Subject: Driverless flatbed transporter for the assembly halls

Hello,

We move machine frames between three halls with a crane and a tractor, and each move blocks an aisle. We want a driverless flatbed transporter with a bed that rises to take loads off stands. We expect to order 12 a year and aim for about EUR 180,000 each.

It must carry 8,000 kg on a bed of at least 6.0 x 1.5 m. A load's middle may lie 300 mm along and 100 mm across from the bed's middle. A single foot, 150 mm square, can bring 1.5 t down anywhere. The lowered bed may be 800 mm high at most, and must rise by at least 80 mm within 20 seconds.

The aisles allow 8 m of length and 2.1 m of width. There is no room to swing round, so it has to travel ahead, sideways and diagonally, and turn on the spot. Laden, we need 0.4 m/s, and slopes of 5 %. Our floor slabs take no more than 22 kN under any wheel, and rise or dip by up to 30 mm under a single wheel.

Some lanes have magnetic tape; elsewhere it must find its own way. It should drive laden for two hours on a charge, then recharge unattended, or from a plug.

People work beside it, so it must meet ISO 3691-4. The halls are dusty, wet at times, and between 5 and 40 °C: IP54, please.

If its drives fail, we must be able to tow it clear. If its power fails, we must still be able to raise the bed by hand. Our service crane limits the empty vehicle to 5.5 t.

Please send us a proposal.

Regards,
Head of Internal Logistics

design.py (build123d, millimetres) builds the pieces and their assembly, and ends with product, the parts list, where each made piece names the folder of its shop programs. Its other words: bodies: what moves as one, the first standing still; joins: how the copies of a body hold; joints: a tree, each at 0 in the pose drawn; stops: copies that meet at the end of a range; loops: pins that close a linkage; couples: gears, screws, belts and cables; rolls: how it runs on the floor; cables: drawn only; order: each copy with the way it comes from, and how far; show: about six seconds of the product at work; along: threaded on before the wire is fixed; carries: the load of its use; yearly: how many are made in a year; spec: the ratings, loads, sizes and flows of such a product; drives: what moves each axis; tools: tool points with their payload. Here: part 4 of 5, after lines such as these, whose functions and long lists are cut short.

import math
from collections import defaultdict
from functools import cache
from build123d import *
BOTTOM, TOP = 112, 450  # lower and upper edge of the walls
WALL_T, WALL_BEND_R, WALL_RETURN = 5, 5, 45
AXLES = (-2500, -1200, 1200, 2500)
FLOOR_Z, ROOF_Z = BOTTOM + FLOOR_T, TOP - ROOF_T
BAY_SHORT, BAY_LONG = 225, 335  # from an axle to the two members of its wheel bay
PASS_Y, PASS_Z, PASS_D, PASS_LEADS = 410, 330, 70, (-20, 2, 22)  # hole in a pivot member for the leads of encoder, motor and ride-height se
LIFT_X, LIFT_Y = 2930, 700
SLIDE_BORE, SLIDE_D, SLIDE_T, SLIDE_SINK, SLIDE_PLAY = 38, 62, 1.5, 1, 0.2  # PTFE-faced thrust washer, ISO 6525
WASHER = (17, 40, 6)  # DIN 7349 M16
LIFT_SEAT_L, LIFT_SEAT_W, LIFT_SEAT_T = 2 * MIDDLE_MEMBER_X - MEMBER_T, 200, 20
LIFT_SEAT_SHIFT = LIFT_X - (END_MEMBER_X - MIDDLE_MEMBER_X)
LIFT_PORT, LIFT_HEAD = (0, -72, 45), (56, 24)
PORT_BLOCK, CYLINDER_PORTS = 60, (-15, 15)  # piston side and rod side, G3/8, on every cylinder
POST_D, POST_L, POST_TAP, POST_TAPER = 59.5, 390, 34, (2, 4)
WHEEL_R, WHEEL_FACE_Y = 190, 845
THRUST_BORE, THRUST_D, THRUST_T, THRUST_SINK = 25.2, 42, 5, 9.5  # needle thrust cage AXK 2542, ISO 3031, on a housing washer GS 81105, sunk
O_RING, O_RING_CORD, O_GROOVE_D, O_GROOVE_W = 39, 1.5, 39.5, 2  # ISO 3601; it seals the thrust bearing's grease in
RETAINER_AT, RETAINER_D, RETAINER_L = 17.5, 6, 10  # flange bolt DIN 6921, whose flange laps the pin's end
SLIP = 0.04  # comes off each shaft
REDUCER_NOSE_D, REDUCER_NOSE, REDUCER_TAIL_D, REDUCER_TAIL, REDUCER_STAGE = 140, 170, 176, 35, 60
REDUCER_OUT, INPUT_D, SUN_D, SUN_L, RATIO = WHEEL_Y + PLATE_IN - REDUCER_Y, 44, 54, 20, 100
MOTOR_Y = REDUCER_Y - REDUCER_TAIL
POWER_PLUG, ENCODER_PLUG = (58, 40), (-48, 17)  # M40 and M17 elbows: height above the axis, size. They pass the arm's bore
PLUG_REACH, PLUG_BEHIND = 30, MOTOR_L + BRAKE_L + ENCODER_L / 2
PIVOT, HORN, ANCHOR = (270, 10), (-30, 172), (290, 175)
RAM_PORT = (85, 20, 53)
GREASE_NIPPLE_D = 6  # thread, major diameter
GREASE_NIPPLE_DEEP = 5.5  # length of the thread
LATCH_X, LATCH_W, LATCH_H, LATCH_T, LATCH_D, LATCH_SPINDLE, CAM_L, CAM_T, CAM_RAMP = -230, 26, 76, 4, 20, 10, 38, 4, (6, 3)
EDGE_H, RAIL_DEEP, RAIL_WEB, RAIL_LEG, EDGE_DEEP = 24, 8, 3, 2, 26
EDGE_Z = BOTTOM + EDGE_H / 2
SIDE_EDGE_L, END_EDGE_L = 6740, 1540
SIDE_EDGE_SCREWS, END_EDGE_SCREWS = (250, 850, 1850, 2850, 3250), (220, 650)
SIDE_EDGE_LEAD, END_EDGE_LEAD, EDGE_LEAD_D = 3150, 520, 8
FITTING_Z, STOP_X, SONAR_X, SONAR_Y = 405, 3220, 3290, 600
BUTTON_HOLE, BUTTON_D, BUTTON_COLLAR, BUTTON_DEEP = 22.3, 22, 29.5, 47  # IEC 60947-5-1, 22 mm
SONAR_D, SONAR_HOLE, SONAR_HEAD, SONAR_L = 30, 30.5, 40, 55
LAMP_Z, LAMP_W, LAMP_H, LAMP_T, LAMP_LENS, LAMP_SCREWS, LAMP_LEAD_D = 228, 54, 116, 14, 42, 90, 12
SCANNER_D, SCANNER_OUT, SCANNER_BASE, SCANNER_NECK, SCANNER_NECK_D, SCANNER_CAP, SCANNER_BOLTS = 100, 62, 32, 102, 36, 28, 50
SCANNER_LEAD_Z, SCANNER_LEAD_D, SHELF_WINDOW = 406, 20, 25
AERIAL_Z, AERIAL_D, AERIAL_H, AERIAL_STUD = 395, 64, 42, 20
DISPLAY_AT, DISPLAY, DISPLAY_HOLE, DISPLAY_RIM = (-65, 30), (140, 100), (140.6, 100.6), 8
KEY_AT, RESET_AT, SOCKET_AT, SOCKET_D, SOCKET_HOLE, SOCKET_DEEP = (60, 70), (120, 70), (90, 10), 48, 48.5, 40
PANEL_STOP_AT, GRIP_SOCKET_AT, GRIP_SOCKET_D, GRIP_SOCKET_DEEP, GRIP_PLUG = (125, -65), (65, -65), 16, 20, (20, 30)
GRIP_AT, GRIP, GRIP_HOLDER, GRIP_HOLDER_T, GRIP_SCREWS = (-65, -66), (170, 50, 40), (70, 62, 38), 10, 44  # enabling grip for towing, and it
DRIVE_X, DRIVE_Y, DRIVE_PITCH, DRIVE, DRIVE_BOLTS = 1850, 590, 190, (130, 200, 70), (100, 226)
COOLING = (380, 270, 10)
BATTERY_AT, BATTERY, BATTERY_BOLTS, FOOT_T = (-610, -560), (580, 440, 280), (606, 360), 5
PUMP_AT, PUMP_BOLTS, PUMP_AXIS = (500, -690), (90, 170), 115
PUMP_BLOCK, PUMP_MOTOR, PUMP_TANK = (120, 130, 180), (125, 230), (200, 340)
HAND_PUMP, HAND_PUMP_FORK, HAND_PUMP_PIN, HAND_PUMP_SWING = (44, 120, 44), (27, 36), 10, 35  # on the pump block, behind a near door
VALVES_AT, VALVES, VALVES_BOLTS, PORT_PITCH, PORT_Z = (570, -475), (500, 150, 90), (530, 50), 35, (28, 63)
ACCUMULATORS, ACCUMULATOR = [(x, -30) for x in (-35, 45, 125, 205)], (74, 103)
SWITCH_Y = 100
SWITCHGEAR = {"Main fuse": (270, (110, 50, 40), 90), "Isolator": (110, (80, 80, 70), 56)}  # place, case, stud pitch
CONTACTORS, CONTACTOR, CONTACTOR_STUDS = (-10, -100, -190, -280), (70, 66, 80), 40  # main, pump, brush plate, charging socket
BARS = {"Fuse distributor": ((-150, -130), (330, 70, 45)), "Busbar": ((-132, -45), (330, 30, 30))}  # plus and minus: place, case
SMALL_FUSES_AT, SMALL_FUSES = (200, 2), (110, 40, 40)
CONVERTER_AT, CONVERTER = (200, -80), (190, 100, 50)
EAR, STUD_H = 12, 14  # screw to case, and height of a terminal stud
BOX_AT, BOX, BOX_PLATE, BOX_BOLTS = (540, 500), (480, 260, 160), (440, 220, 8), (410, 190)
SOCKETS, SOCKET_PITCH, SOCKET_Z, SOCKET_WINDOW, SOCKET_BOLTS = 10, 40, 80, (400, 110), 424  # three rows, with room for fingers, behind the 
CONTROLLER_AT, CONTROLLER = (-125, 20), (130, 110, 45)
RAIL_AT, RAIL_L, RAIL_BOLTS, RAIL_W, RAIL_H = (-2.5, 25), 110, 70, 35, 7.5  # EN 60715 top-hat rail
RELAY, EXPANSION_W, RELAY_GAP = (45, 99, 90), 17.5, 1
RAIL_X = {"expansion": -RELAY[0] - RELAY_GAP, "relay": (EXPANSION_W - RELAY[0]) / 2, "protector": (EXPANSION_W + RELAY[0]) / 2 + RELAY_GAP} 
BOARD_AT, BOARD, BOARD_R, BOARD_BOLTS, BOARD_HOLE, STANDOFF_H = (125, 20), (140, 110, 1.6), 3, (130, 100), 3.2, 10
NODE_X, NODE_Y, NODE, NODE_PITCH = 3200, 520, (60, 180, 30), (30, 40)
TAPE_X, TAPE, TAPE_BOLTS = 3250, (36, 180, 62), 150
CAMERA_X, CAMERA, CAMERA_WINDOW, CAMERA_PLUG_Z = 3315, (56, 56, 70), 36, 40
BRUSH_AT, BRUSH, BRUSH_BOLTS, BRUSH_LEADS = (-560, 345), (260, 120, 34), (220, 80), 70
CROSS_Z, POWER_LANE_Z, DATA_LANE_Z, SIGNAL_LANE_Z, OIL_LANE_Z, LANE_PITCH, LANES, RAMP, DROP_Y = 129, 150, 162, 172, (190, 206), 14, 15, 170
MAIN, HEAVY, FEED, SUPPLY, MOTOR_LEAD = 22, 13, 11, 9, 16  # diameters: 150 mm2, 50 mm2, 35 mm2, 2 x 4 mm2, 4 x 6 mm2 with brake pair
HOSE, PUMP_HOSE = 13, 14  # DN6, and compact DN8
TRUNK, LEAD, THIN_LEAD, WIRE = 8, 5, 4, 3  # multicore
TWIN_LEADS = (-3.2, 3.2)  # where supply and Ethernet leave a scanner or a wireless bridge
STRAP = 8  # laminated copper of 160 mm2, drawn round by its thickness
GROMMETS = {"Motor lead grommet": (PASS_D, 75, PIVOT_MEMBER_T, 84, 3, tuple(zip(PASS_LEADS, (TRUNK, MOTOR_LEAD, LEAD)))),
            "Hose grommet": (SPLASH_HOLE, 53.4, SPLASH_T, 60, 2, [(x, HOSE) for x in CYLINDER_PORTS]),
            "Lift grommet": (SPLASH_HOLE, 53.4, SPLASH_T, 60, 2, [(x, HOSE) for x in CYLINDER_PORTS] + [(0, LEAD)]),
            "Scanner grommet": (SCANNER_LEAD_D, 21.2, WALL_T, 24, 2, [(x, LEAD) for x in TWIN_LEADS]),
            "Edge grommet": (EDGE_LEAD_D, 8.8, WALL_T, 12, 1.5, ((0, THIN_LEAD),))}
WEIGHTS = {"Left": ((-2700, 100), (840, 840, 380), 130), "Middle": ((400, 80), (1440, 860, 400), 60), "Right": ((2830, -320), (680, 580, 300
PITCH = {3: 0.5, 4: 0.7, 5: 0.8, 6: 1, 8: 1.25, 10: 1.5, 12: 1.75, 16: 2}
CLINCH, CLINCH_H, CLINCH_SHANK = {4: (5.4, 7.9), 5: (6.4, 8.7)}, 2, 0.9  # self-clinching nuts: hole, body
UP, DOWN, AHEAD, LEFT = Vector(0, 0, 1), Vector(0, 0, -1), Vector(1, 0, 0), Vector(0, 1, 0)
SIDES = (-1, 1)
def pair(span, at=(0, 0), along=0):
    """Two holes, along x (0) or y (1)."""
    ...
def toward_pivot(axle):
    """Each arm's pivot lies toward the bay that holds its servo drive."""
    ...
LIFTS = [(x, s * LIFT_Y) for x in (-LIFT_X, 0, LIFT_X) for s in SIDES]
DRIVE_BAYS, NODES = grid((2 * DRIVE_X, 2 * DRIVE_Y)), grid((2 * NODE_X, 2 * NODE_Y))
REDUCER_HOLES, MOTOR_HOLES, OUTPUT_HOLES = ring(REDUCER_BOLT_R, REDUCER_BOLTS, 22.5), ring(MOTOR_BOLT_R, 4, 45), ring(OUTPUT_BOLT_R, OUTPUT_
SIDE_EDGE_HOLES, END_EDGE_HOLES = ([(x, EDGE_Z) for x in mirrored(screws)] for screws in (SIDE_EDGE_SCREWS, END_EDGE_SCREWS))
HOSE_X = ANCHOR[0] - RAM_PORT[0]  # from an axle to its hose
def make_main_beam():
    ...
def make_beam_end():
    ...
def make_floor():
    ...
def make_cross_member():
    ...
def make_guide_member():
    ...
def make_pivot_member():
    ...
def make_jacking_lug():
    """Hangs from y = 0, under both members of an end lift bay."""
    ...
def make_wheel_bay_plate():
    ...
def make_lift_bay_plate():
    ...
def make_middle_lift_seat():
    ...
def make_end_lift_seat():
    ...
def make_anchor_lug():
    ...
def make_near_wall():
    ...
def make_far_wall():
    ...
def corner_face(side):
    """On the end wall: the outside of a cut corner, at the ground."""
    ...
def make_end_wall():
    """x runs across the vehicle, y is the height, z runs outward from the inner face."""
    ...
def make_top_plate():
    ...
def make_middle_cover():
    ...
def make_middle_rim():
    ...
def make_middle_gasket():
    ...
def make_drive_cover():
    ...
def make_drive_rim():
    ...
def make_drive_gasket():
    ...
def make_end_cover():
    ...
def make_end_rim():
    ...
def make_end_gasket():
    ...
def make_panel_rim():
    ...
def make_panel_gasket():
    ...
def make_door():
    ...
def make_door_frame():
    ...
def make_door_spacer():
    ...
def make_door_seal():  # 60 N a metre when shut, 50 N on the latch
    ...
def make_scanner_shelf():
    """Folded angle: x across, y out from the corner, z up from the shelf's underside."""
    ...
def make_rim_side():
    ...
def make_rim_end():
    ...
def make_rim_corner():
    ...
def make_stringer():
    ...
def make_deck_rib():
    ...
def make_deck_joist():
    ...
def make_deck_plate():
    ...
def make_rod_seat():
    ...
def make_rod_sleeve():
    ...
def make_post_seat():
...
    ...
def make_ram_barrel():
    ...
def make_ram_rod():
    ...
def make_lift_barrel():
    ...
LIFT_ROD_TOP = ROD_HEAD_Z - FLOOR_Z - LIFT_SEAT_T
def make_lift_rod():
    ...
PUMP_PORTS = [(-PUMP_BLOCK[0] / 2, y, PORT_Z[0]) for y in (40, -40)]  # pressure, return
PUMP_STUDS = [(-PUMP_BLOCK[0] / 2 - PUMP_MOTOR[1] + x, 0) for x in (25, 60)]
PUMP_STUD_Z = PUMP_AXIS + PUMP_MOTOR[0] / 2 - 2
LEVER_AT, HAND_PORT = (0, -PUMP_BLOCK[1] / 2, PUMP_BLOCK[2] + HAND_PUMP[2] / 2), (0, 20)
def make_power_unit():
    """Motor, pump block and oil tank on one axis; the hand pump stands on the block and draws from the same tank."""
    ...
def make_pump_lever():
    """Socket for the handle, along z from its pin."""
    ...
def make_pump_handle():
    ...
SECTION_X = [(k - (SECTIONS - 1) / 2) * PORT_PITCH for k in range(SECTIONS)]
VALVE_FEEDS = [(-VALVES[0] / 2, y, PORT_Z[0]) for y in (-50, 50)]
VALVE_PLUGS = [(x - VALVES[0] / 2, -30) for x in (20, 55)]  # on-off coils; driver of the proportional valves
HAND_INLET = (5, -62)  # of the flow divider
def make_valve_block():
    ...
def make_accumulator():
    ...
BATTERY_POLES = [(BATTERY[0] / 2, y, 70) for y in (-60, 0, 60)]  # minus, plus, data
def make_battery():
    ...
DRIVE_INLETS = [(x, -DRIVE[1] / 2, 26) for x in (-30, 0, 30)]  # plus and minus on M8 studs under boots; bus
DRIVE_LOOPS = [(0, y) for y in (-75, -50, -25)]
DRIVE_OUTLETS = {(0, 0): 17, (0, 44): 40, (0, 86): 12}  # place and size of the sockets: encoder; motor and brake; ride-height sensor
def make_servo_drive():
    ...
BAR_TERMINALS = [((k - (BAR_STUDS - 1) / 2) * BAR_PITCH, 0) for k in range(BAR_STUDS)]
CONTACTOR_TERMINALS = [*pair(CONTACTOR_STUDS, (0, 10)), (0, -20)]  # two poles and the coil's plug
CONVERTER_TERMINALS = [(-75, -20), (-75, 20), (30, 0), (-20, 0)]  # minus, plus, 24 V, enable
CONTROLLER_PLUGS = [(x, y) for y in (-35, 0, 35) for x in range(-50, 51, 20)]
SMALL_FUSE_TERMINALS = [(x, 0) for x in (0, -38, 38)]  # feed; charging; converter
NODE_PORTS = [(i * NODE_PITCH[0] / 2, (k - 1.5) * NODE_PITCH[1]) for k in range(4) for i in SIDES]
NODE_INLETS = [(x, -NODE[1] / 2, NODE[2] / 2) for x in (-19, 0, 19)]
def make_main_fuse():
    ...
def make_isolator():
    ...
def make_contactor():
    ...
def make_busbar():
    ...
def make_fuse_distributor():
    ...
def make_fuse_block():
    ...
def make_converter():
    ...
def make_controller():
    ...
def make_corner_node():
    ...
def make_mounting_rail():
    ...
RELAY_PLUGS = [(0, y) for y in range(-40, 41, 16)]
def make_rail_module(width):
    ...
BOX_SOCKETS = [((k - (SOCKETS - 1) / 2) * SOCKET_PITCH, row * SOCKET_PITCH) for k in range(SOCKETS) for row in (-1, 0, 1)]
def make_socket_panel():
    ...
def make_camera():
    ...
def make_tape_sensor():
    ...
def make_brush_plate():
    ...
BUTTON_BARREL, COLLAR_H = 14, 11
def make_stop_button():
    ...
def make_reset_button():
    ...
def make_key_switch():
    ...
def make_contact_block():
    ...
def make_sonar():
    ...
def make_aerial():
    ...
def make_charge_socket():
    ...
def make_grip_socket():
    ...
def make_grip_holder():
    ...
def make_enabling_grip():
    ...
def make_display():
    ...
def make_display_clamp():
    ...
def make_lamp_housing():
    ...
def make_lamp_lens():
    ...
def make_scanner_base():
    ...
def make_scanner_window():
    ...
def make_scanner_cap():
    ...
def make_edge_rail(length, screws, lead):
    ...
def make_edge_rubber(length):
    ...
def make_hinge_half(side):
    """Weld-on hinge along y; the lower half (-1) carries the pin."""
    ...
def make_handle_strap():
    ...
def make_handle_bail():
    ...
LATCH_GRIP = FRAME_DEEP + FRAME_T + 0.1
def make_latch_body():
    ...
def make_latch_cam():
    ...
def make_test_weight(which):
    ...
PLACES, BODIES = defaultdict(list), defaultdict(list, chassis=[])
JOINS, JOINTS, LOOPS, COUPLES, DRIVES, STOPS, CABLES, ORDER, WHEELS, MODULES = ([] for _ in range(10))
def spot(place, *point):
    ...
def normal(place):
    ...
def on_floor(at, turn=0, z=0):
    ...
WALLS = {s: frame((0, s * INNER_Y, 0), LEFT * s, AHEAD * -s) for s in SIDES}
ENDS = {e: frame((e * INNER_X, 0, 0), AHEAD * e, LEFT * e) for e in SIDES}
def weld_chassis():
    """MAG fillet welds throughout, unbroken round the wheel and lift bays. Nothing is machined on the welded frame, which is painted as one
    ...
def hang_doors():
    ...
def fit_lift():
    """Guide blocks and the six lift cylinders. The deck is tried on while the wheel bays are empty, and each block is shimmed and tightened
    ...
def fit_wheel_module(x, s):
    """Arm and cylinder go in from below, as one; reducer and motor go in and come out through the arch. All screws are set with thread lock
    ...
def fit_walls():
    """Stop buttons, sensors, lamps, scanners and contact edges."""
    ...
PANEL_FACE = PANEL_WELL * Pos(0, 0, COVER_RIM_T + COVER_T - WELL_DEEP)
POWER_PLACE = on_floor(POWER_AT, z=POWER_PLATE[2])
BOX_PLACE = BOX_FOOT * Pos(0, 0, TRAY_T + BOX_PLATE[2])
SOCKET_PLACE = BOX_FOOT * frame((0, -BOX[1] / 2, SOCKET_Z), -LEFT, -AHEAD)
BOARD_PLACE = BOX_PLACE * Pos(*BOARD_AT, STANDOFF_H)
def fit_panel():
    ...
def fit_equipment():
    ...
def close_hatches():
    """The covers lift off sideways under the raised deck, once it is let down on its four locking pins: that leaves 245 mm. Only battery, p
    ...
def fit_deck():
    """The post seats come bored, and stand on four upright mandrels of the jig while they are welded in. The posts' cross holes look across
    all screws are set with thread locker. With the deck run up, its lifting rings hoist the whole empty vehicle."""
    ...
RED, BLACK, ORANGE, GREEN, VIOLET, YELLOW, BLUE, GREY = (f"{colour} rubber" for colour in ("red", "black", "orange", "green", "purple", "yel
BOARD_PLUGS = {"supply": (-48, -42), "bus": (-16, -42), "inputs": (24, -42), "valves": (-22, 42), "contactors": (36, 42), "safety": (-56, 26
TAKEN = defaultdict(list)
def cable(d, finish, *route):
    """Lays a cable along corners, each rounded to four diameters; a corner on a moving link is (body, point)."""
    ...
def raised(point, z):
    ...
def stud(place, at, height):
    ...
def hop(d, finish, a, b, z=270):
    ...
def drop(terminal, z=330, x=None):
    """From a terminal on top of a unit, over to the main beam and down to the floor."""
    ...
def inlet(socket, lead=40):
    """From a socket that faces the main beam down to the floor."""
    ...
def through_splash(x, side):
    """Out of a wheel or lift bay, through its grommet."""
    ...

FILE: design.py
def channel(d, finish, start, end, z):
    """Under the beam, along the first free lane between the beams, and out again."""
    a, b = [(c[1] if isinstance(c, tuple) else c).X for c in (start[-1], end[-1])]
    low, high, way = min(a, b), max(a, b), math.copysign(RAMP, b - a)
    lane = next(k for k in sorted(range(LANES), key=lambda k: abs(k - LANES // 2)) if all(high < u - 40 or low > v + 40 for u, v in TAKEN[z, k]))
    TAKEN[z, lane].append((low, high))
    y = (lane - LANES // 2) * LANE_PITCH
    along = [(a + way, y, z), (b - way, y, z)] if high - low > 2.5 * RAMP else []
    cable(d, finish, *start, (a, y, CROSS_Z), *along, (b, y, CROSS_Z), *reversed(end))


def lay_cables():
    fuse, isolator = ([stud(POWER_PLACE, at, size[2]) for at in pair(pitch, (x, SWITCH_Y))] for x, size, pitch in SWITCHGEAR.values())
    main, pump, brush, charge = ([stud(POWER_PLACE * Pos(x, SWITCH_Y), at, CONTACTOR[2]) for at in CONTACTOR_TERMINALS] for x in CONTACTORS)
    plus, minus = ([stud(POWER_PLACE * Pos(*bar), at, size[2]) for at in BAR_TERMINALS] for bar, size in BARS.values())
    small = [stud(POWER_PLACE * Pos(*SMALL_FUSES_AT), at, SMALL_FUSES[2]) for at in SMALL_FUSE_TERMINALS]
    converter = [stud(POWER_PLACE * Pos(*CONVERTER_AT), at, CONVERTER[2]) for at in CONVERTER_TERMINALS]
    poles = [spot(on_floor(BATTERY_AT), x + STUD_H, y, z) for x, y, z in BATTERY_POLES]
    free_sockets = [stud(SOCKET_PLACE, at, 4) for at in BOX_SOCKETS]
    inside = defaultdict(list)  # what each socket is wired to within the control box

    def socket(*targets):
        point = free_sockets.pop(0)
        for target in targets:
            inside[target].append(point - LEFT * (STUD_H + 12))
        return point

    def from_box(*targets):
        """From the next free socket round the nearer end of the box, and down to the floor."""
        point = socket(*targets)
        off = point.X - BOX_AT[0]
        spread = (SOCKET_WINDOW[0] / 2 - abs(off)) / 4  # the leads lie side by side
        x, y = BOX_AT[0] + math.copysign(BOX[0] / 2 + 35 + spread, off), point.Y + 40 + spread
        return [point, Vector(point.X, y, point.Z), Vector(x, y, point.Z), Vector(x, BOX_AT[1], point.Z), Vector(x, DROP_Y, CROSS_Z)]

    def from_battery(pole, x):
        return [pole, Vector(x, pole.Y, pole.Z), Vector(x, -DROP_Y, CROSS_Z)]

    def from_panel(at, deep):
        """From the back of the control panel, over the box and down to the floor."""
        back = spot(PANEL_FACE, *at, -deep)
        foot = Vector(back.X, DROP_Y - 20, CROSS_Z)
        return [back, raised(foot, back.Z), foot]

    # Battery, switchgear and charging
    for pole, finish, terminal, x in ((poles[1], RED, fuse[1], fuse[1].X + 25), (poles[0], BLACK, minus[8], fuse[1].X + 60)):
        cable(MAIN, finish, *from_battery(pole, x), *reversed(drop(terminal, x=x)))
    for a, b in ((fuse[0], isolator[1]), (isolator[0], main[1]), (main[0], plus[8]), (isolator[0], small[0]), (brush[1], charge[1])):
        hop(STRAP, RED, a, b, 260)
    hop(HEAVY, RED, plus[4], pump[1], 290)
    hop(FEED, RED, small[1], brush[1], 350)
    hop(LEAD, RED, small[2], converter[1], 230)
    hop(LEAD, BLACK, minus[7], converter[0], 230)
    for at, finish, terminal in zip(pair(BRUSH_LEADS, BRUSH_AT), (RED, BLACK), (brush[0], minus[6])):
        hop(FEED, finish, Vector(*at, BOTTOM + STUD_H), terminal, 310)
    for at, finish, terminal in zip(pair(20, SOCKET_AT), (RED, BLACK), (charge[0], minus[5])):
        channel(FEED, finish, from_panel(at, SOCKET_DEEP), drop(terminal), POWER_LANE_Z)
    pilot, auxiliary = pair(30, SOCKET_AT, 1)
    channel(LEAD, BLUE, from_panel(auxiliary, SOCKET_DEEP), drop(charge[2], 300), SIGNAL_LANE_Z)
    for at, finish, terminal in zip(PUMP_STUDS, (RED, BLACK), (pump[0], minus[4])):
        channel(HEAVY, finish, drop(stud(on_floor(PUMP_AT), at, PUMP_STUD_Z), 390), drop(terminal), POWER_LANE_Z)
    channel(SUPPLY, BLUE, drop(converter[2]), from_box("protector"), POWER_LANE_Z)
    for coil, target in ((main, "relay"), (pump, "contactors"), (brush, "contactors")):
        channel(LEAD, BLUE, drop(coil[2], 300), from_box(target), SIGNAL_LANE_Z)
    channel(LEAD, VIOLET, from_battery(poles[2], poles[2].X + 30), from_box("controller"), SIGNAL_LANE_Z)

    # Control panel and valves
    tow, enable = pair(20, KEY_AT, 1)
    channel(LEAD, YELLOW, from_panel(enable, BUTTON_DEEP), drop(converter[3], 300), SIGNAL_LANE_Z)
    to_relay = [(at, BUTTON_DEEP) for at in (PANEL_STOP_AT, RESET_AT, tow)] + [(pilot, SOCKET_DEEP), (GRIP_SOCKET_AT, GRIP_SOCKET_DEEP)]
    for at, deep, target in [(*lead, "relay") for lead in to_relay] + [(DISPLAY_AT, 32, "controller")]:
        back, plug = spot(PANEL_FACE, *at, -deep), socket(target)
        cable(LEAD, YELLOW, back, (back.X, plug.Y + 30, back.Z), plug + LEFT * 30, plug)
    height = GRIP_HOLDER_T + GRIP[2] / 3
    cable(LEAD, BLACK, spot(PANEL_FACE * Pos(*GRIP_AT), GRIP[0] / 2, 0, height), spot(PANEL_FACE * Pos(*GRIP_SOCKET_AT), -GRIP_PLUG[0] / 2, 0, height))
    for at, targets in zip(VALVE_PLUGS, (["valves"], ["bus", "expansion", "protector"])):
        channel(TRUNK, BLUE, drop(stud(on_floor(VALVES_AT), at, VALVES[2]), 300), from_box(*targets), SIGNAL_LANE_Z)

    # Servo drives: the inner one of each pair is fed, and loops on to the outer one
    for k, (x, y) in enumerate(DRIVE_BAYS):
        near, far = (on_floor((x + t * math.copysign(DRIVE_PITCH / 2, x), y), 0 if y > 0 else 180, COOLING[2]) for t in SIDES)
        inlets = [inlet(spot(near, u, v - STUD_H, w)) for u, v, w in DRIVE_INLETS]
        channel(FEED, RED, inlets[0], drop(plus[k]), POWER_LANE_Z)
        channel(FEED, BLACK, inlets[1], drop(minus[k]), POWER_LANE_Z)
        channel(TRUNK, VIOLET, inlets[2], from_box("controller", "relay", "protector"), SIGNAL_LANE_Z)
        for at, d, finish in zip(DRIVE_LOOPS, (FEED, FEED, TRUNK), (RED, BLACK, VIOLET)):
            hop(d, finish, stud(near, at, DRIVE[2]), stud(far, at, DRIVE[2]))

    # Wheel modules: a slack loop to each motor, encoder and ride-height sensor, and two hoses to each cylinder
    sections = [[inlet(spot(on_floor(VALVES_AT), x, VALVES[1] / 2 + STUD_H, z), 50) for z in PORT_Z] for x in SECTION_X]
    for x, s, site, ram, arm, barrel in MODULES:
        drive = on_floor((math.copysign(DRIVE_X, x) - toward_pivot(x) * DRIVE_PITCH / 2, s * DRIVE_Y), 0 if s > 0 else 180, COOLING[2])
        hole = PASS_Z - WHEEL_R
        starts = [[(arm, site((reach, up), MOTOR_Y - PLUG_BEHIND)) for reach in (PLUG_REACH, 95)] + [site((175, -20), PASS_Y + off)] for (up, _), off in zip((ENCODER_PLUG, POWER_PLUG), PASS_LEADS)]
        sensor = [spot(ram, RAM_PORT[0] - PORT_BLOCK / 2 - reach, 0, RAM_PORT[2]) for reach in (0, 35)]
        starts.append([*[(barrel, point) for point in sensor], raised(site((PIVOT[0], 0), PASS_Y + PASS_LEADS[2]), sensor[1].Z)])
        for start, outlet, (off, d), finish in zip(starts, DRIVE_OUTLETS, GROMMETS["Motor lead grommet"][-1], (GREEN, ORANGE, GREEN)):
            plug = stud(drive, outlet, DRIVE[2])
            cable(d, finish, *start, site((PIVOT[0], hole), PASS_Y + off), site((BAY_LONG + 110, hole), PASS_Y + off), raised(plug, PASS_Z), plug)
        for off, end, z in zip(CYLINDER_PORTS, sections.pop(0), OIL_LANE_Z):
            port = spot(ram, RAM_PORT[0] + off, 0, RAM_PORT[2]) - LEFT * s * RAM_PORT[1]
            way = through_splash(site((HOSE_X - off, 0), 0).X, s)
            channel(HOSE, BLACK, [(barrel, port), raised(way[0], port.Z), *way], end, z)
    lift_leads = {}
    for x, y in LIFTS:
        place = on_floor((x, y), 0 if y > 0 else 180, LIFT_SEAT_T)
        plug, inward = spot(place, 0, LIFT_PORT[1] + 12, LIFT_PORT[2] + 25), LEFT * -math.copysign(1, y)
        for off, end, z in zip(CYLINDER_PORTS, sections.pop(0), OIL_LANE_Z):
            port = spot(place, *LIFT_PORT) + AHEAD * off
            channel(HOSE, BLACK, [port, port + inward * 90, *through_splash((x or LIFT_SEAT_SHIFT) + off, y)], end, z)
        lift_leads[x, y] = [plug, plug + UP * 50, plug + UP * 50 + inward * 120, *through_splash(x or LIFT_SEAT_SHIFT, y)]
    for port, feed, bow in zip(PUMP_PORTS, VALVE_FEEDS, (95, 125)):
        a, b = (spot(on_floor(at), *point) - AHEAD * STUD_H for at, point in ((PUMP_AT, port), (VALVES_AT, feed)))
        cable(PUMP_HOSE, BLACK, a, (b.X - bow, a.Y, a.Z), b - AHEAD * bow, b)
    hop(HOSE, BLACK, stud(on_floor(PUMP_AT), HAND_PORT, PUMP_BLOCK[2] + HAND_PUMP[2]), stud(on_floor(VALVES_AT), HAND_INLET, VALVES[2]), 420)

    # Corners: the fittings are plugged into the node beside them; scanners and Ethernet have leads of their own to the control box
    for x, y in NODES:
        e, s = (1 if v > 0 else -1 for v in (x, y))
        node, corner = on_floor((x, y), 0 if s > 0 else 180), ENDS[e] * corner_face(e * s)
        plugs = sorted((stud(node, at, NODE[2]) for at in NODE_PORTS), key=lambda p: (round(abs(p.Y)), abs(p.X)))
        inlets = sorted((spot(node, u, v - STUD_H, w) for u, v, w in NODE_INLETS), key=lambda p: abs(p.X))
        channel(TRUNK, YELLOW, inlet(inlets[0]), from_box("controller", "relay", "expansion", "protector"), SIGNAL_LANE_Z)
        side = WALLS[s] * Pos(0, 0, WALL_T)
        fittings = [(ENDS[e] * Pos(e * s * SONAR_Y, FITTING_Z, WALL_T), SONAR_L, 3), (corner * Pos(0, LAMP_Z), WALL_T + 6, 7),
                    (side * Pos(-e * s * STOP_X, FITTING_Z), BUTTON_DEEP, 6), (side * Pos(-e * s * SONAR_X, FITTING_Z), SONAR_L, 4)]
        height, deep = (SCANNER_LEAD_Z, SCANNER_D / 2 - SCANNER_OUT) if e == s else (AERIAL_Z, 20)
        supply, ethernet = (corner * Pos(off, height) for off in TWIN_LEADS)
        to_box = [(ethernet, GREY, ["controller"])]
        if e == s:
            to_box.append((supply, YELLOW, ["relay", "protector"]))
        else:
            fittings.append((supply, deep, 5))
        for k, (place, finish, targets) in enumerate(to_box):
            bend, foot = spot(place, 0, 0, -120), Vector(e * (NODE_X - 90 - k * LANE_PITCH), s * DROP_Y, CROSS_Z)
            channel(LEAD, finish, [spot(place, 0, 0, -deep), bend, raised(foot, height), foot], from_box(*targets), DATA_LANE_Z)
        for place, deep, k in fittings:
            back = spot(place, 0, 0, -deep)
            cable(LEAD, YELLOW, back, back - normal(place) * 55, raised(plugs[k], back.Z), plugs[k])
        edge = ENDS[e] * Pos(END_EDGE_LEAD, EDGE_Z, WALL_T) if e == s else side * Pos(SIDE_EDGE_LEAD, EDGE_Z)
        bend, plug = spot(edge, 0, 0, -50), plugs[1 if e == s else 2]
        cable(THIN_LEAD, BLACK, spot(edge, 0, 0, RAIL_DEEP - 2), bend, raised(bend, 200), raised(plug, 200), plug)
        channel(LEAD, GREEN, lift_leads[e * LIFT_X, s * LIFT_Y], drop(plugs[0], 260, e * (NODE_X - 70)), POWER_LANE_Z)
        if e > 0:
            channel(LEAD, GREEN, lift_leads[0, s * LIFT_Y], inlet(inlets[1]), POWER_LANE_Z)
        if e != s:
            gland = Vector(e * TAPE_X, 0, BOTTOM + STUD_H)
            cable(LEAD, GREEN, gland, raised(gland, 165), inlets[2] - LEFT * s * 60, inlets[2])
        elif e > 0:
            data, back = (spot(on_floor((CAMERA_X, 0)), 0, t * (CAMERA[1] / 2 + STUD_H), CAMERA_PLUG_Z) for t in SIDES)
            cable(LEAD, GREEN, back, back + LEFT * 60, inlets[2] - LEFT * 60, inlets[2])
            bend = data - LEFT * 80
            channel(LEAD, GREY, [data, bend, Vector(NODE_X - 50, bend.Y, CROSS_Z)], from_box("controller"), DATA_LANE_Z)

    top = FLOOR_Z + BOX[2] - 12
    ends = {name: [spot(BOARD_PLACE, *at, BOARD[2])] * 2 for name, at in BOARD_PLUGS.items()}
    ends["controller"] = [stud(BOX_PLACE * Pos(*CONTROLLER_AT), at, CONTROLLER[2]) for at in CONTROLLER_PLUGS]
    for name, x in RAIL_X.items():
        poles = (-3, 3) if name == "expansion" else (-15, -5, 5, 15)
        ends[name] = [spot(BOX_PLACE * Pos(*RAIL_AT), x + u + du, v, RELAY[2] + 6) for u, v in RELAY_PLUGS for du in poles]
    for finish, a, b in ((VIOLET, "controller", "bus"), (YELLOW, "relay", "controller"), (YELLOW, "relay", "inputs"), (YELLOW, "relay", "safety"),
                         (BLUE, "protector", "controller"), (BLUE, "protector", "supply"), (BLUE, "protector", "relay"), (YELLOW, "relay", "expansion"), (BLUE, "protector", "expansion")):
        hop(WIRE, finish, ends[a].pop(), ends[b].pop(), top)
    for target, backs in inside.items():
        for back in backs:
            bend, end = back - LEFT * 20, ends[target].pop(0)
            cable(WIRE, BLUE, back, bend, raised(bend, top), raised(end, top), end)


weld_chassis()
hang_doors()
fit_lift()
for axle in AXLES:
    for side in SIDES:
        fit_wheel_module(axle, side)
fit_walls()
fit_panel()
fit_equipment()
close_hatches()
fit_deck()
lay_cables()


# ---------------------------------------------------------------- the product

ORANGE_PAINT, PALE_PAINT, DARK_PAINT = "#d8340f paint", "#d2d2cf paint", "#34302e paint"
S355, S235, C45, DC01, ALUMINIUM = "structural steel S355", "mild steel S235", "steel C45", "steel DC01", "aluminium 6061-T6"


def made(material, finish, *names, **more):
    return {name: {"folder": name.lower().replace(" ", "_"), "material": material, "finish": finish, **more} for name in names}


def unit(name, parts):
    """The parts of one bought unit: material, finish, grams and threads of each."""
    return {part: {"bought": name, "material": material, "finish": finish, "grams": grams, **({"threads": threads} if threads else {})} for part, (material, finish, grams, *threads) in parts.items()}


def thread(d, start, end, at=(0, 0), male=False, pitch=None):
    return {"male": male, "d": d, "pitch": pitch or PITCH[d], "from": [*at, start], "to": [*at, end]}


def fitting(name, piece, finish, grams, d, deep, nut_height=5, contacts=False):
    """A panel fitting, sold with its nut."""
    parts = {piece: ("pa6", finish, grams, thread(d, 0, -deep, male=True, pitch=1.5)), f"{piece} nut": ("pa6", "grey plastic", 5, thread(d, 0, nut_height, pitch=1.5))}
    return unit(name, parts | ({f"{piece} contacts": ("pa6", "grey plastic", 28)} if contacts else {}))


PIECES = {
    **made(S355, ORANGE_PAINT, "Main beam", "Beam end", "Cross member", "Guide member", "Pivot member", "Middle lift seat", "End lift seat", "Anchor lug", "Jacking lug"),
    **made(S235, ORANGE_PAINT, "Wheel bay plate", "Lift bay plate", "Middle rim", "Drive rim", "End rim"),
    **made(S235, ORANGE_PAINT, "Floor", "Near wall", "Far wall", "End wall", "Top plate", "Door", "Door frame", "Door spacer", "Middle cover", "Drive cover", "End cover"),
    **made("foam", "black foam", "Middle gasket", "Drive gasket", "End gasket", "Panel gasket"),
    **made(S355, ORANGE_PAINT, "Rim side", "Rim end", "Rim corner", "Stringer", "Deck rib", "Deck joist", "Rod seat", "Post seat", "Eye block"),
    **made(S355, DARK_PAINT, "Deck plate", "Swing arm", "Pivot tube"),
    **made(C45, "chrome", "Guide post"),
    **made(S355, "blackened steel", "Guide block", "Pivot block"),
    **made("phosphor bronze", "bronze", "Flanged bush"),
    **made("alloy steel 42CrMo4", "steel", "Pivot pin", "Cylinder pin"),
    **made(S235, "zinc steel", "Keeper plate"),
    **made(DC01, "zinc steel", "Guide shim"),
    **made(C45, "zinc steel", "Rod sleeve"),
    **made(S355, PALE_PAINT, "Right outer plate", "Left outer plate", "Right inner plate", "Left inner plate"),
    **made(C45, "#8a8580 paint", "Hub"),
    **made(DC01, "#8a8580 paint", "Hub cap"),
    **made(C45, "steel", "Roller core"),
    **made("rubber", "#3a3634 plastic", "Roller tread"),  # hot-cast polyurethane rubber (NDI) of 95 Shore A, cured on the phosphated and primed core
    **made("case-hardening steel 16MnCr5", "steel", "Roller pin"),
    **made("bearing steel 100Cr6", "steel", "Thrust ring"),
    **made(S235, DARK_PAINT, "Scanner shelf", "Well side", "Well sill", "Well frame", "Panel cover", "Panel rim"),
    **made(DC01, "light grey paint", "Control box", "Box lid"),
    **made(ALUMINIUM, "aluminium", "Control plate", "Power plate", "Cooling plate"),
    **made("FR4", "green", "IO board"),
    **{name: {"bought": "ISO4762 " + name.split()[-1]} for name in PLACES if name.startswith("Screw")},
    **{name: {"bought": "ISO7380 " + name.split()[-1]} for name in PLACES if name.startswith("Button screw")},
    **{name: {"bought": "ISO2338 " + name.split()[-1]} for name in PLACES if name.startswith("Dowel")},
    **{f"Clinch nut M{d}": {"bought": f"CLINCH M{d}"} for d in CLINCH},
    "Lock nut": {"bought": "ISO7040 M8"},
    **unit("heavy washer DIN 7349 M16, 17 x 40 x 6", {"Heavy washer": ("steel", "zinc steel", 48)}),
    **unit("hex flange bolt M6 x 10, class 8.8, zinc plated, DIN 6921", {"Retaining bolt": ("steel, class 8.8", "zinc steel", 7.1, thread(RETAINER_D, -2, -RETAINER_L, male=True))}),
    **unit("detent pin 16 x 100 with ring, stainless, 121 kN double shear", {"Locking pin": ("stainless steel 304", "stainless steel", 200.5), "Locking pin ring": ("stainless steel 304", "stainless steel", 4.9)}),
    **unit("grease nipple M6, DIN 71412 A, straight", {"Grease nipple": ("zinc steel", "zinc steel", 3.1, thread(GREASE_NIPPLE_D, -GREASE_NIPPLE_DEEP, 0, male=True))}),
    **unit("brass board pillar M3, 10 high, with a 6 mm stud", {"Standoff": ("brass", "brass", 2.2, thread(3, 0, -6, male=True), thread(3, STANDOFF_H, STANDOFF_H - 6))}),
    "Circlip": {"bought": "shaft circlip DIN 471 30 x 1.5, groove 28.6 x 1.6", "material": "spring steel", "finish": "blackened spring steel", "grams": 3.2, "flexible": True},
    **unit("drawn cup needle bearing HK 2530-2RS, 25 x 32 x 30, two lip seals, greased for life, C 25 kN", {"Roller bearing": ("bearing steel 100Cr6", "steel", 47)}),
    **unit("needle thrust bearing AXK 2542 on a housing washer GS 81105, 25 x 42 x 5, C 14 kN, C0 58 kN", {"Thrust bearing": ("bearing steel 100Cr6", "steel", 28)}),
    "Thrust seal": {"bought": f"ORING {O_RING}x{O_RING_CORD}"},
    **unit("thrust washer 38 x 62 x 1.5, PTFE-faced steel, 140 MPa", {"Slide washer": ("steel", "dark grey plastic", 21)}),
    **unit("spherical plain bearing GE 30 UK-2RS, 30 x 47 x 22, PTFE lined, sealed, C 65 kN, with two spacer rings", {"Spherical bearing": ("bearing steel 100Cr6", "steel", 170)}),
    **unit("flanged bush 60 x 75 x 40, bronze with graphite plugs", {"Guide bush": ("bronze", "bronze", 610)}),
    **unit("hollow D seal 11 x 9 of soft EPDM sponge, self-adhesive, sold by the metre", {"Door seal": ("rubber EPDM", "black rubber", 40)}),
    **unit("weld-on drop handle 120 x 60, 6 mm bail", {"Handle strap": (S235, DARK_PAINT, 55), "Handle bail": (S235, DARK_PAINT, 75)}),
    **unit("weld-on lifting ring, folding, 4 t in any direction", {"Lifting ring foot": ("steel", ORANGE_PAINT, 180), "Lifting ring": ("steel", ORANGE_PAINT, 360)}),
    **{name: {"bought": f"slit rubber grommet for a {hole} mm hole, {panel} mm panel, sealing leads of {' and '.join(str(d) for _, d in leads)}", "material": "rubber EPDM", "finish": "black rubber"}
       for name, (hole, _, panel, _, _, leads) in GROMMETS.items()},
    **unit("planetary wheel reducer size 140, 100:1, 1200 N m, flange output on taper roller bearings, 30 kN radial, lip seals",
           {"Reducer housing": ("steel", "dark grey paint", 14300, *[thread(8, -REDUCER_TAIL, 20 - REDUCER_TAIL, at) for at in MOTOR_HOLES]),
            "Reducer output": ("steel", "steel", 9500, *[thread(12, REDUCER_OUT, REDUCER_OUT - 26, at) for at in OUTPUT_HOLES]), "Reducer input": ("steel", "steel", 1000)}),
    **unit("servo motor 48 V 1.5 kW 38 A, 3000 rpm, 4.8 N m, 130 flange, IP65, with 24 V spring brake 8 N m, hand release, absolute encoder and M40 power socket",
           {"Motor stator": ("aluminium", "black paint", 6200), "Motor rotor": ("steel", "steel", 2600), "Motor brake": ("steel", "dark grey paint", 1700), "Motor encoder": ("aluminium", "black paint", 400)}),
    **unit("double-acting hydraulic cylinder 63/35 x 50, fork ends for 30 mm pins, 210 bar, with wiper, hose-burst valve and built-in stroke sensor, IP67",
           {"Suspension barrel": ("steel", "black paint", 5500), "Suspension rod": ("steel, hard chromed", "chrome", 3100)}),
    **unit("double-acting hydraulic cylinder 63/40 x 100, foot flange, floating ball head for push and 30 kN pull, its top 147.5 mm above the gland when retracted, 210 bar, with 24 V load-holding seat valve and stroke sensor, IP67",
           {"Lift barrel": ("steel", "black paint", 9800), "Lift rod": ("steel, hard chromed", "chrome", 3550, thread(16, LIFT_ROD_TOP, LIFT_ROD_TOP - POST_TAP))}),
    **unit("hydraulic power unit 48 V 3.5 kW, 9 l/min, 200 bar, with relief valve, filter, 10 l tank and a 20 cm3 hand pump with its handle",
           {"Power unit": ("steel", "dark grey paint", 32000), "Pump lever": ("steel", "zinc steel", 110), "Pump handle": ("steel", "zinc steel", 400)}),
    **unit("hydraulic valve block 210 bar, G3/8: 14 proportional seat valve sections with pressure sensors, port reliefs and CANopen driver, six 24 V 20 W on-off seat valves, and flow dividers with six check valves",
           {"Valve block": ("aluminium", "aluminium", 24000, *[thread(18, VALVES[2], VALVES[2] - 16, at, pitch=1.5) for at in ACCUMULATORS])}),
    **unit("diaphragm accumulator 0.16 l, 210 bar, precharged to 20 bar, M18 x 1.5", {"Accumulator": ("steel", "black paint", 1000, thread(18, 0, -14, male=True, pitch=1.5))}),
    **unit("LiFePO4 battery pack 51.2 V 250 Ah, 500 A, 800 A for 10 s, in a steel case, with its own fuse, BMS protection and thermistors, IP54", {"Battery": ("steel", "#26364f paint", 125000)}),
    **unit("servo drive 48 V, 50 A rated, 120 A peak, CANopen, safe torque off, 24 V brake output, analogue input, M8 supply studs, M40 motor socket, IP54", {"Servo drive": ("aluminium", "black anodised aluminium", 1900)}),
    **unit("fuse 425 A 80 V DC in a sealed holder, IP67", {"Main fuse": ("pa6", "black plastic", 300)}),
    **unit("battery isolator switch 80 V 500 A, IP67", {"Isolator": ("pa6", "red plastic", 600)}),
    **unit("sealed DC contactor 80 V 500 A, 24 V coil, with a precharge resistor behind a relay of its own, IP67", {"Main contactor": ("pa6", "black plastic", 800)}),
    **unit("sealed DC contactor 80 V 200 A, 24 V coil, IP67", {"Contactor": ("pa6", "black plastic", 600)}),
    **unit("covered busbar 500 A with nine studs, on an insulating base", {"Busbar": ("copper", "copper", 900)}),
    **unit("covered fuse distributor 500 A 80 V DC, with four 100 A fuses and one of 125 A", {"Fuse distributor": ("pa6", "black plastic", 1400)}),
    **unit("covered fuse block 80 V DC, with a 100 A and a 20 A fuse", {"Fuse block": ("pa6", "black plastic", 250)}),
    **unit("DC-DC converter 48 V to 24 V 600 W, with enable input, fused, potted, IP67", {"Converter": ("aluminium", "aluminium", 1300)}),
    **unit("vehicle controller 24 V 20 W, with CANopen, six-port Ethernet switch and navigation", {"Vehicle controller": ("aluminium", "black anodised aluminium", 800)}),
    **unit("programmable safety relay 24 V, 24 inputs, 4 safe outputs of 8 A with off-delays, manual or automatic reset for each circuit, for a 35 mm rail", {"Safety relay": ("pa6", "yellow plastic", 300)}),
    **unit("contact expansion for the safety relay, 24 V, four force-guided contacts of 8 A and a feedback contact, for a 35 mm rail", {"Contact expansion": ("pa6", "yellow plastic", 170)}),
    **unit("electronic circuit protector 24 V, twelve fuse channels of 1 to 10 A, for a 35 mm rail", {"Circuit protector": ("pa6", "grey plastic", 250)}),
    **unit("top-hat rail EN 60715 35 x 7.5", {"Mounting rail": ("steel", "zinc steel", 30)}),
    **unit("bulkhead panel with one M23 socket of 30 A, 23 keyed M16 sockets and six shielded M12 sockets for Ethernet, IP65", {"Socket panel": ("aluminium", "aluminium", 1000)}),

    **unit("field module 24 V, eleven M12 ports with inputs, 2 A outputs and a hard-wired stop circuit, IP67", {"Corner node": ("pa6", "yellow plastic", 450)}),
    **unit("floor code camera 24 V 5 W, Ethernet, IP65", {"Camera": ("aluminium", "black anodised aluminium", 350)}),
    **unit("magnetic tape guide sensor 24 V, reads from 10 to 60 mm, IP65", {"Tape sensor": ("aluminium", "black anodised aluminium", 450, *[thread(6, 0, -14, at) for at in pair(TAPE_BOLTS, along=1)])}),
    **unit("charging brush plate 60 V 100 A, two poles", {"Brush plate": ("pa6", "black plastic", 1800, *[thread(6, 0, -14, at) for at in pair(BRUSH_BOLTS[0])])}),
    **fitting("mushroom emergency stop for a 22 mm hole, turn to release, two NC contacts, 24 V, IP65", "Stop button", "#8c120c plastic", 28, BUTTON_D, BUTTON_BARREL, contacts=True),
    **fitting("key switch off-on-tow for a 22 mm hole, one contact for on and two for tow, 60 V, IP65", "Key switch", "chrome", 36, BUTTON_D, BUTTON_BARREL, contacts=True),
    **fitting("push button 22 mm, 24 V, 1 NO", "Reset button", "green plastic", 20, BUTTON_D, BUTTON_BARREL, contacts=True),
    **fitting("ultrasonic sensor M30, 24 V, 3 m, IP67", "Ultrasonic sensor", "black plastic", 110, SONAR_D, SONAR_L),
    **fitting("wireless bridge in a puck with its aerial, 2.4 and 5 GHz, 24 V 2 W, supply and Ethernet leads through an M20 stud, IP67", "Aerial", "white plastic", 120, AERIAL_STUD, 20),
    **fitting("charging socket 80 V 100 A, two finger-safe poles, pilot and auxiliary pins, M48", "Charging socket", "blue plastic", 220, SOCKET_D, SOCKET_DEEP, nut_height=8),
    **fitting("panel socket M12, five poles, 24 V, M16 thread, IP67", "Grip socket", "black plastic", 25, GRIP_SOCKET_D, GRIP_SOCKET_DEEP),
    **unit("three-position enabling grip, two channels, 24 V, IP66, with 4 m coiled lead and a holder with M5 brass inserts",
           {"Grip holder": ("pa6", "black plastic", 70, *[thread(5, 0, GRIP_HOLDER_T - 1, at) for at in pair(GRIP_SCREWS)]), "Enabling grip": ("pa6", "yellow plastic", 350)}),
    **unit("touch display 5.7 inch, 24 V 6 W, IP65, with clamp frame", {"Display": ("pc", "light grey plastic", 450), "Display clamp": ("pa6", "black plastic", 40)}),
    **unit("corner warning lamp, LED, amber and white, 24 V 4 W, M5 brass inserts, IP67", {"Lamp housing": ("pc", "#e2a68c plastic", 110, *[thread(5, 0, 9, at) for at in pair(LAMP_SCREWS, along=1)]), "Lamp lens": ("pc", "#f0dc96 plastic", 15)}),
    **unit("safety laser scanner, 270 degrees, 24 V 8 W, two safe outputs and Ethernet, IP65",
           {"Scanner base": ("aluminium", "white paint", 600, *[thread(5, 0, 10, at) for at in pair(SCANNER_BOLTS)]), "Scanner window": ("pc", "#c9beb8 plastic", 200), "Scanner cap": ("pc", "white plastic", 200)}),
    **unit("safety contact edge 24 x 26, 6740 long, on its aluminium rail", {"Side edge rail": ("aluminium", "black anodised aluminium", 1670), "Side edge rubber": ("rubber EPDM", "black rubber", 2700)}),
    **unit("safety contact edge 24 x 26, 1540 long, on its aluminium rail", {"End edge rail": ("aluminium", "black anodised aluminium", 380), "End edge rubber": ("rubber EPDM", "black rubber", 620)}),
    **unit("lift-off hinge with welding feet, 12 mm barrel, 60 long", {"Hinge pin half": (S235, "#5a1408 paint", 32), "Hinge socket half": (S235, "#5a1408 paint", 19)}),
    **unit("quarter-turn door latch with key, 20 mm barrel, detented",
           {"Latch body": ("zinc", "chrome", 60, thread(LATCH_D, 0, 0.1 - LATCH_GRIP, male=True, pitch=1)), "Latch nut": ("steel", "zinc steel", 6, thread(LATCH_D, 0, 4, pitch=1)), "Latch cam": ("steel", "zinc steel", 25)}),
    **{f"{which} test weight": {"bought": f"cast iron test weight {size[0]} x {size[1]} x {size[2]}", "material": "cast iron", "finish": "#262524 paint", "prop": True} for which, (_, size, _) in WEIGHTS.items()},
}

if __name__ == "__main__":
    assembly = Compound(children=[
        *[place * make_main_beam() for place in PLACES["Main beam"]],  # Main beam
        *[place * make_beam_end() for place in PLACES["Beam end"]],  # Beam end
        *[place * make_cross_member() for place in PLACES["Cross member"]],  # Cross member
        *[place * make_guide_member() for place in PLACES["Guide member"]],  # Guide member
        *[place * make_pivot_member() for place in PLACES["Pivot member"]],  # Pivot member
        *[place * make_middle_lift_seat() for place in PLACES["Middle lift seat"]],  # Middle lift seat
        *[place * make_end_lift_seat() for place in PLACES["End lift seat"]],  # End lift seat
        *[place * make_anchor_lug() for place in PLACES["Anchor lug"]],  # Anchor lug
        *[place * make_jacking_lug() for place in PLACES["Jacking lug"]],  # Jacking lug
        *[place * make_wheel_bay_plate() for place in PLACES["Wheel bay plate"]],  # Wheel bay plate
        *[place * make_lift_bay_plate() for place in PLACES["Lift bay plate"]],  # Lift bay plate
        *[place * make_middle_rim() for place in PLACES["Middle rim"]],  # Middle rim
        *[place * make_drive_rim() for place in PLACES["Drive rim"]],  # Drive rim
        *[place * make_end_rim() for place in PLACES["End rim"]],  # End rim
        *[place * make_floor() for place in PLACES["Floor"]],  # Floor
        *[place * make_near_wall() for place in PLACES["Near wall"]],  # Near wall
        *[place * make_far_wall() for place in PLACES["Far wall"]],  # Far wall
        *[place * make_end_wall() for place in PLACES["End wall"]],  # End wall
        *[place * make_top_plate() for place in PLACES["Top plate"]],  # Top plate
        *[place * make_door() for place in PLACES["Door"]],  # Door
        *[place * make_door_frame() for place in PLACES["Door frame"]],  # Door frame
        *[place * make_door_spacer() for place in PLACES["Door spacer"]],  # Door spacer
        *[place * make_middle_cover() for place in PLACES["Middle cover"]],  # Middle cover
        *[place * make_drive_cover() for place in PLACES["Drive cover"]],  # Drive cover
        *[place * make_end_cover() for place in PLACES["End cover"]],  # End cover
        *[place * make_door_seal() for place in PLACES["Door seal"]],  # Door seal
        *[place * make_middle_gasket() for place in PLACES["Middle gasket"]],  # Middle gasket
        *[place * make_drive_gasket() for place in PLACES["Drive gasket"]],  # Drive gasket
        *[place * make_end_gasket() for place in PLACES["End gasket"]],  # End gasket
        *[place * make_panel_gasket() for place in PLACES["Panel gasket"]],  # Panel gasket
        *[place * make_rim_side() for place in PLACES["Rim side"]],  # Rim side
        *[place * make_rim_end() for place in PLACES["Rim end"]],  # Rim end
        *[place * make_rim_corner() for place in PLACES["Rim corner"]],  # Rim corner
        *[place * make_stringer() for place in PLACES["Stringer"]],  # Stringer
        *[place * make_deck_rib() for place in PLACES["Deck rib"]],  # Deck rib
        *[place * make_deck_joist() for place in PLACES["Deck joist"]],  # Deck joist
        *[place * make_rod_seat() for place in PLACES["Rod seat"]],  # Rod seat
        *[place * make_post_seat() for place in PLACES["Post seat"]],  # Post seat
        *[place * make_eye_block() for place in PLACES["Eye block"]],  # Eye block
        *[place * make_deck_plate() for place in PLACES["Deck plate"]],  # Deck plate
        *[place * make_swing_arm() for place in PLACES["Swing arm"]],  # Swing arm
        *[place * make_pivot_tube() for place in PLACES["Pivot tube"]],  # Pivot tube
        *[place * make_guide_post() for place in PLACES["Guide post"]],  # Guide post
        *[place * make_guide_block() for place in PLACES["Guide block"]],  # Guide block
        *[place * make_pivot_block() for place in PLACES["Pivot block"]],  # Pivot block
        *[place * make_flanged_bush() for place in PLACES["Flanged bush"]],  # Flanged bush
        *[place * make_pivot_pin() for place in PLACES["Pivot pin"]],  # Pivot pin
        *[place * make_cylinder_pin() for place in PLACES["Cylinder pin"]],  # Cylinder pin
        *[place * make_keeper_plate() for place in PLACES["Keeper plate"]],  # Keeper plate
        *[place * make_guide_shim() for place in PLACES["Guide shim"]],  # Guide shim
        *[place * make_rod_sleeve() for place in PLACES["Rod sleeve"]],  # Rod sleeve
        *[place * make_right_outer_plate() for place in PLACES["Right outer plate"]],  # Right outer plate
        *[place * make_left_outer_plate() for place in PLACES["Left outer plate"]],  # Left outer plate
        *[place * make_right_inner_plate() for place in PLACES["Right inner plate"]],  # Right inner plate
        *[place * make_left_inner_plate() for place in PLACES["Left inner plate"]],  # Left inner plate
        *[place * make_hub() for place in PLACES["Hub"]],  # Hub
        *[place * make_hub_cap() for place in PLACES["Hub cap"]],  # Hub cap
        *[place * make_roller_core() for place in PLACES["Roller core"]],  # Roller core
        *[place * make_roller_tread() for place in PLACES["Roller tread"]],  # Roller tread
        *[place * make_roller_pin() for place in PLACES["Roller pin"]],  # Roller pin
        *[place * make_thrust_ring() for place in PLACES["Thrust ring"]],  # Thrust ring
        *[place * make_scanner_shelf() for place in PLACES["Scanner shelf"]],  # Scanner shelf
        *[place * make_well_side() for place in PLACES["Well side"]],  # Well side
        *[place * make_well_sill() for place in PLACES["Well sill"]],  # Well sill
        *[place * make_well_frame() for place in PLACES["Well frame"]],  # Well frame
        *[place * make_panel_cover() for place in PLACES["Panel cover"]],  # Panel cover
        *[place * make_panel_rim() for place in PLACES["Panel rim"]],  # Panel rim
        *[place * make_control_box() for place in PLACES["Control box"]],  # Control box
        *[place * make_box_lid() for place in PLACES["Box lid"]],  # Box lid
        *[place * make_control_plate() for place in PLACES["Control plate"]],  # Control plate
        *[place * make_power_plate() for place in PLACES["Power plate"]],  # Power plate
        *[place * make_cooling_plate() for place in PLACES["Cooling plate"]],  # Cooling plate
        *[place * make_io_board() for place in PLACES["IO board"]],  # IO board
        *[place * make_cap_screw(16, 45) for place in PLACES["Screw M16x45"]],  # Screw M16x45
        *[place * make_cap_screw(12, 35) for place in PLACES["Screw M12x35"]],  # Screw M12x35
        *[place * make_cap_screw(8, 20) for place in PLACES["Screw M8x20"]],  # Screw M8x20
        *[place * make_cap_screw(10, 40) for place in PLACES["Screw M10x40"]],  # Screw M10x40
        *[place * make_cap_screw(8, 30) for place in PLACES["Screw M8x30"]],  # Screw M8x30
        *[place * make_cap_screw(16, 40) for place in PLACES["Screw M16x40"]],  # Screw M16x40
        *[place * make_cap_screw(10, 160) for place in PLACES["Screw M10x160"]],  # Screw M10x160
        *[place * make_cap_screw(12, 40) for place in PLACES["Screw M12x40"]],  # Screw M12x40
        *[place * make_cap_screw(5, 12) for place in PLACES["Screw M5x12"]],  # Screw M5x12
        *[place * make_cap_screw(5, 10) for place in PLACES["Screw M5x10"]],  # Screw M5x10
        *[place * make_cap_screw(5, 20) for place in PLACES["Screw M5x20"]],  # Screw M5x20
        *[place * make_cap_screw(6, 16) for place in PLACES["Screw M6x16"]],  # Screw M6x16
        *[place * make_cap_screw(5, 16) for place in PLACES["Screw M5x16"]],  # Screw M5x16
        *[place * make_cap_screw(4, 8) for place in PLACES["Screw M4x8"]],  # Screw M4x8
        *[place * make_cap_screw(3, 6) for place in PLACES["Screw M3x6"]],  # Screw M3x6
        *[place * make_cap_screw(16, 60) for place in PLACES["Screw M16x60"]],  # Screw M16x60
        *[place * make_button_screw(5, 8) for place in PLACES["Button screw M5x8"]],  # Button screw M5x8
        *[place * make_button_screw(5, 12) for place in PLACES["Button screw M5x12"]],  # Button screw M5x12
        *[place * make_dowel(12, 30) for place in PLACES["Dowel 12x30"]],  # Dowel 12x30
        *[place * make_dowel(8, 20) for place in PLACES["Dowel 8x20"]],  # Dowel 8x20
        *[place * make_clinch_nut(4) for place in PLACES["Clinch nut M4"]],  # Clinch nut M4
        *[place * make_clinch_nut(5) for place in PLACES["Clinch nut M5"]],  # Clinch nut M5
        *[place * make_lock_nut() for place in PLACES["Lock nut"]],  # Lock nut
        *[place * make_washer(*WASHER) for place in PLACES["Heavy washer"]],  # Heavy washer
        *[place * make_retaining_bolt() for place in PLACES["Retaining bolt"]],  # Retaining bolt
        *[place * make_lock_pin() for place in PLACES["Locking pin"]],  # Locking pin
        *[place * make_lock_ring() for place in PLACES["Locking pin ring"]],  # Locking pin ring
        *[place * make_grease_nipple_nipple() for place in PLACES["Grease nipple"]],  # Grease nipple
        *[place * make_standoff() for place in PLACES["Standoff"]],  # Standoff
        *[place * make_circlip() for place in PLACES["Circlip"]],  # Circlip
        *[place * make_roller_bearing() for place in PLACES["Roller bearing"]],  # Roller bearing
        *[place * make_washer(THRUST_BORE, THRUST_D - SLIP, THRUST_T) for place in PLACES["Thrust bearing"]],  # Thrust bearing
        *[place * make_thrust_seal() for place in PLACES["Thrust seal"]],  # Thrust seal
        *[place * make_washer(SLIDE_BORE, SLIDE_D, SLIDE_T) for place in PLACES["Slide washer"]],  # Slide washer
        *[place * make_spherical_bearing() for place in PLACES["Spherical bearing"]],  # Spherical bearing
        *[place * make_guide_bush() for place in PLACES["Guide bush"]],  # Guide bush
        *[place * make_lifting_ring_foot() for place in PLACES["Lifting ring foot"]],  # Lifting ring foot
        *[place * make_lifting_ring() for place in PLACES["Lifting ring"]],  # Lifting ring
        *[place * make_grommet("Motor lead grommet") for place in PLACES["Motor lead grommet"]],  # Motor lead grommet
        *[place * make_grommet("Hose grommet") for place in PLACES["Hose grommet"]],  # Hose grommet
        *[place * make_grommet("Lift grommet") for place in PLACES["Lift grommet"]],  # Lift grommet
        *[place * make_grommet("Scanner grommet") for place in PLACES["Scanner grommet"]],  # Scanner grommet
        *[place * make_grommet("Edge grommet") for place in PLACES["Edge grommet"]],  # Edge grommet
        *[place * make_reducer_housing() for place in PLACES["Reducer housing"]],  # Reducer housing
        *[place * make_reducer_output() for place in PLACES["Reducer output"]],  # Reducer output
        *[place * make_reducer_input() for place in PLACES["Reducer input"]],  # Reducer input
        *[place * make_motor_stator() for place in PLACES["Motor stator"]],  # Motor stator
        *[place * make_motor_rotor() for place in PLACES["Motor rotor"]],  # Motor rotor
        *[place * make_motor_brake() for place in PLACES["Motor brake"]],  # Motor brake
        *[place * make_motor_encoder() for place in PLACES["Motor encoder"]],  # Motor encoder
        *[place * make_ram_barrel() for place in PLACES["Suspension barrel"]],  # Suspension barrel
        *[place * make_ram_rod() for place in PLACES["Suspension rod"]],  # Suspension rod
        *[place * make_lift_barrel() for place in PLACES["Lift barrel"]],  # Lift barrel
        *[place * make_lift_rod() for place in PLACES["Lift rod"]],  # Lift rod
        *[place * make_power_unit() for place in PLACES["Power unit"]],  # Power unit
        *[place * make_pump_lever() for place in PLACES["Pump lever"]],  # Pump lever
        *[place * make_pump_handle() for place in PLACES["Pump handle"]],  # Pump handle
        *[place * make_valve_block() for place in PLACES["Valve block"]],  # Valve block
        *[place * make_accumulator() for place in PLACES["Accumulator"]],  # Accumulator
        *[place * make_battery() for place in PLACES["Battery"]],  # Battery
        *[place * make_servo_drive() for place in PLACES["Servo drive"]],  # Servo drive
        *[place * make_main_fuse() for place in PLACES["Main fuse"]],  # Main fuse
        *[place * make_isolator() for place in PLACES["Isolator"]],  # Isolator
        *[place * make_contactor() for place in PLACES["Main contactor"]],  # Main contactor
        *[place * make_contactor() for place in PLACES["Contactor"]],  # Contactor
        *[place * make_busbar() for place in PLACES["Busbar"]],  # Busbar
        *[place * make_fuse_distributor() for place in PLACES["Fuse distributor"]],  # Fuse distributor
        *[place * make_fuse_block() for place in PLACES["Fuse block"]],  # Fuse block
        *[place * make_converter() for place in PLACES["Converter"]],  # Converter
        *[place * make_controller() for place in PLACES["Vehicle controller"]],  # Vehicle controller
        *[place * make_rail_module(RELAY[0]) for place in PLACES["Safety relay"]],  # Safety relay
        *[place * make_rail_module(EXPANSION_W) for place in PLACES["Contact expansion"]],  # Contact expansion
        *[place * make_rail_module(RELAY[0]) for place in PLACES["Circuit protector"]],  # Circuit protector
        *[place * make_mounting_rail() for place in PLACES["Mounting rail"]],  # Mounting rail
        *[place * make_socket_panel() for place in PLACES["Socket panel"]],  # Socket panel
        *[place * make_corner_node() for place in PLACES["Corner node"]],  # Corner node
        *[place * make_camera() for place in PLACES["Camera"]],  # Camera
        *[place * make_tape_sensor() for place in PLACES["Tape sensor"]],  # Tape sensor
        *[place * make_brush_plate() for place in PLACES["Brush plate"]],  # Brush plate
        *[place * make_stop_button() for place in PLACES["Stop button"]],  # Stop button
        *[place * make_nut(BUTTON_D, 27, 5) for place in PLACES["Stop button nut"]],  # Stop button nut
        *[place * make_contact_block() for place in PLACES["Stop button contacts"]],  # Stop button contacts
        *[place * make_key_switch() for place in PLACES["Key switch"]],  # Key switch
        *[place * make_nut(BUTTON_D, 27, 5) for place in PLACES["Key switch nut"]],  # Key switch nut
        *[place * make_contact_block() for place in PLACES["Key switch contacts"]],  # Key switch contacts
        *[place * make_reset_button() for place in PLACES["Reset button"]],  # Reset button
        *[place * make_nut(BUTTON_D, 27, 5) for place in PLACES["Reset button nut"]],  # Reset button nut
        *[place * make_contact_block() for place in PLACES["Reset button contacts"]],  # Reset button contacts
        *[place * make_sonar() for place in PLACES["Ultrasonic sensor"]],  # Ultrasonic sensor
        *[place * make_nut(SONAR_D, 36, 5) for place in PLACES["Ultrasonic sensor nut"]],  # Ultrasonic sensor nut
        *[place * make_aerial() for place in PLACES["Aerial"]],  # Aerial
        *[place * make_nut(AERIAL_STUD, 27, 5) for place in PLACES["Aerial nut"]],  # Aerial nut
        *[place * make_charge_socket() for place in PLACES["Charging socket"]],  # Charging socket
        *[place * make_nut(SOCKET_D, 58, 8) for place in PLACES["Charging socket nut"]],  # Charging socket nut
        *[place * make_grip_socket() for place in PLACES["Grip socket"]],  # Grip socket
        *[place * make_nut(GRIP_SOCKET_D, 20, 5) for place in PLACES["Grip socket nut"]],  # Grip socket nut
        *[place * make_grip_holder() for place in PLACES["Grip holder"]],  # Grip holder
        *[place * make_enabling_grip() for place in PLACES["Enabling grip"]],  # Enabling grip
        *[place * make_display() for place in PLACES["Display"]],  # Display
        *[place * make_display_clamp() for place in PLACES["Display clamp"]],  # Display clamp
        *[place * make_lamp_housing() for place in PLACES["Lamp housing"]],  # Lamp housing
        *[place * make_lamp_lens() for place in PLACES["Lamp lens"]],  # Lamp lens
        *[place * make_scanner_base() for place in PLACES["Scanner base"]],  # Scanner base
        *[place * make_scanner_window() for place in PLACES["Scanner window"]],  # Scanner window
        *[place * make_scanner_cap() for place in PLACES["Scanner cap"]],  # Scanner cap
        *[place * make_edge_rail(SIDE_EDGE_L, SIDE_EDGE_SCREWS, SIDE_EDGE_LEAD) for place in PLACES["Side edge rail"]],  # Side edge rail
        *[place * make_edge_rubber(SIDE_EDGE_L) for place in PLACES["Side edge rubber"]],  # Side edge rubber
        *[place * make_edge_rail(END_EDGE_L, END_EDGE_SCREWS, END_EDGE_LEAD) for place in PLACES["End edge rail"]],  # End edge rail
        *[place * make_edge_rubber(END_EDGE_L) for place in PLACES["End edge rubber"]],  # End edge rubber
        *[place * make_hinge_half(-1) for place in PLACES["Hinge pin half"]],  # Hinge pin half
        *[place * make_hinge_half(1) for place in PLACES["Hinge socket half"]],  # Hinge socket half
        *[place * make_latch_body() for place in PLACES["Latch body"]],  # Latch body
        *[place * make_nut(LATCH_D, 24, 4) for place in PLACES["Latch nut"]],  # Latch nut
        *[place * make_latch_cam() for place in PLACES["Latch cam"]],  # Latch cam
        *[place * make_handle_strap() for place in PLACES["Handle strap"]],  # Handle strap
        *[place * make_handle_bail() for place in PLACES["Handle bail"]],  # Handle bail
        *[place * make_test_weight("Left") for place in PLACES["Left test weight"]],  # Left test weight
        *[place * make_test_weight("Middle") for place in PLACES["Middle test weight"]],  # Middle test weight
        *[place * make_test_weight("Right") for place in PLACES["Right test weight"]],  # Right test weight
    ])
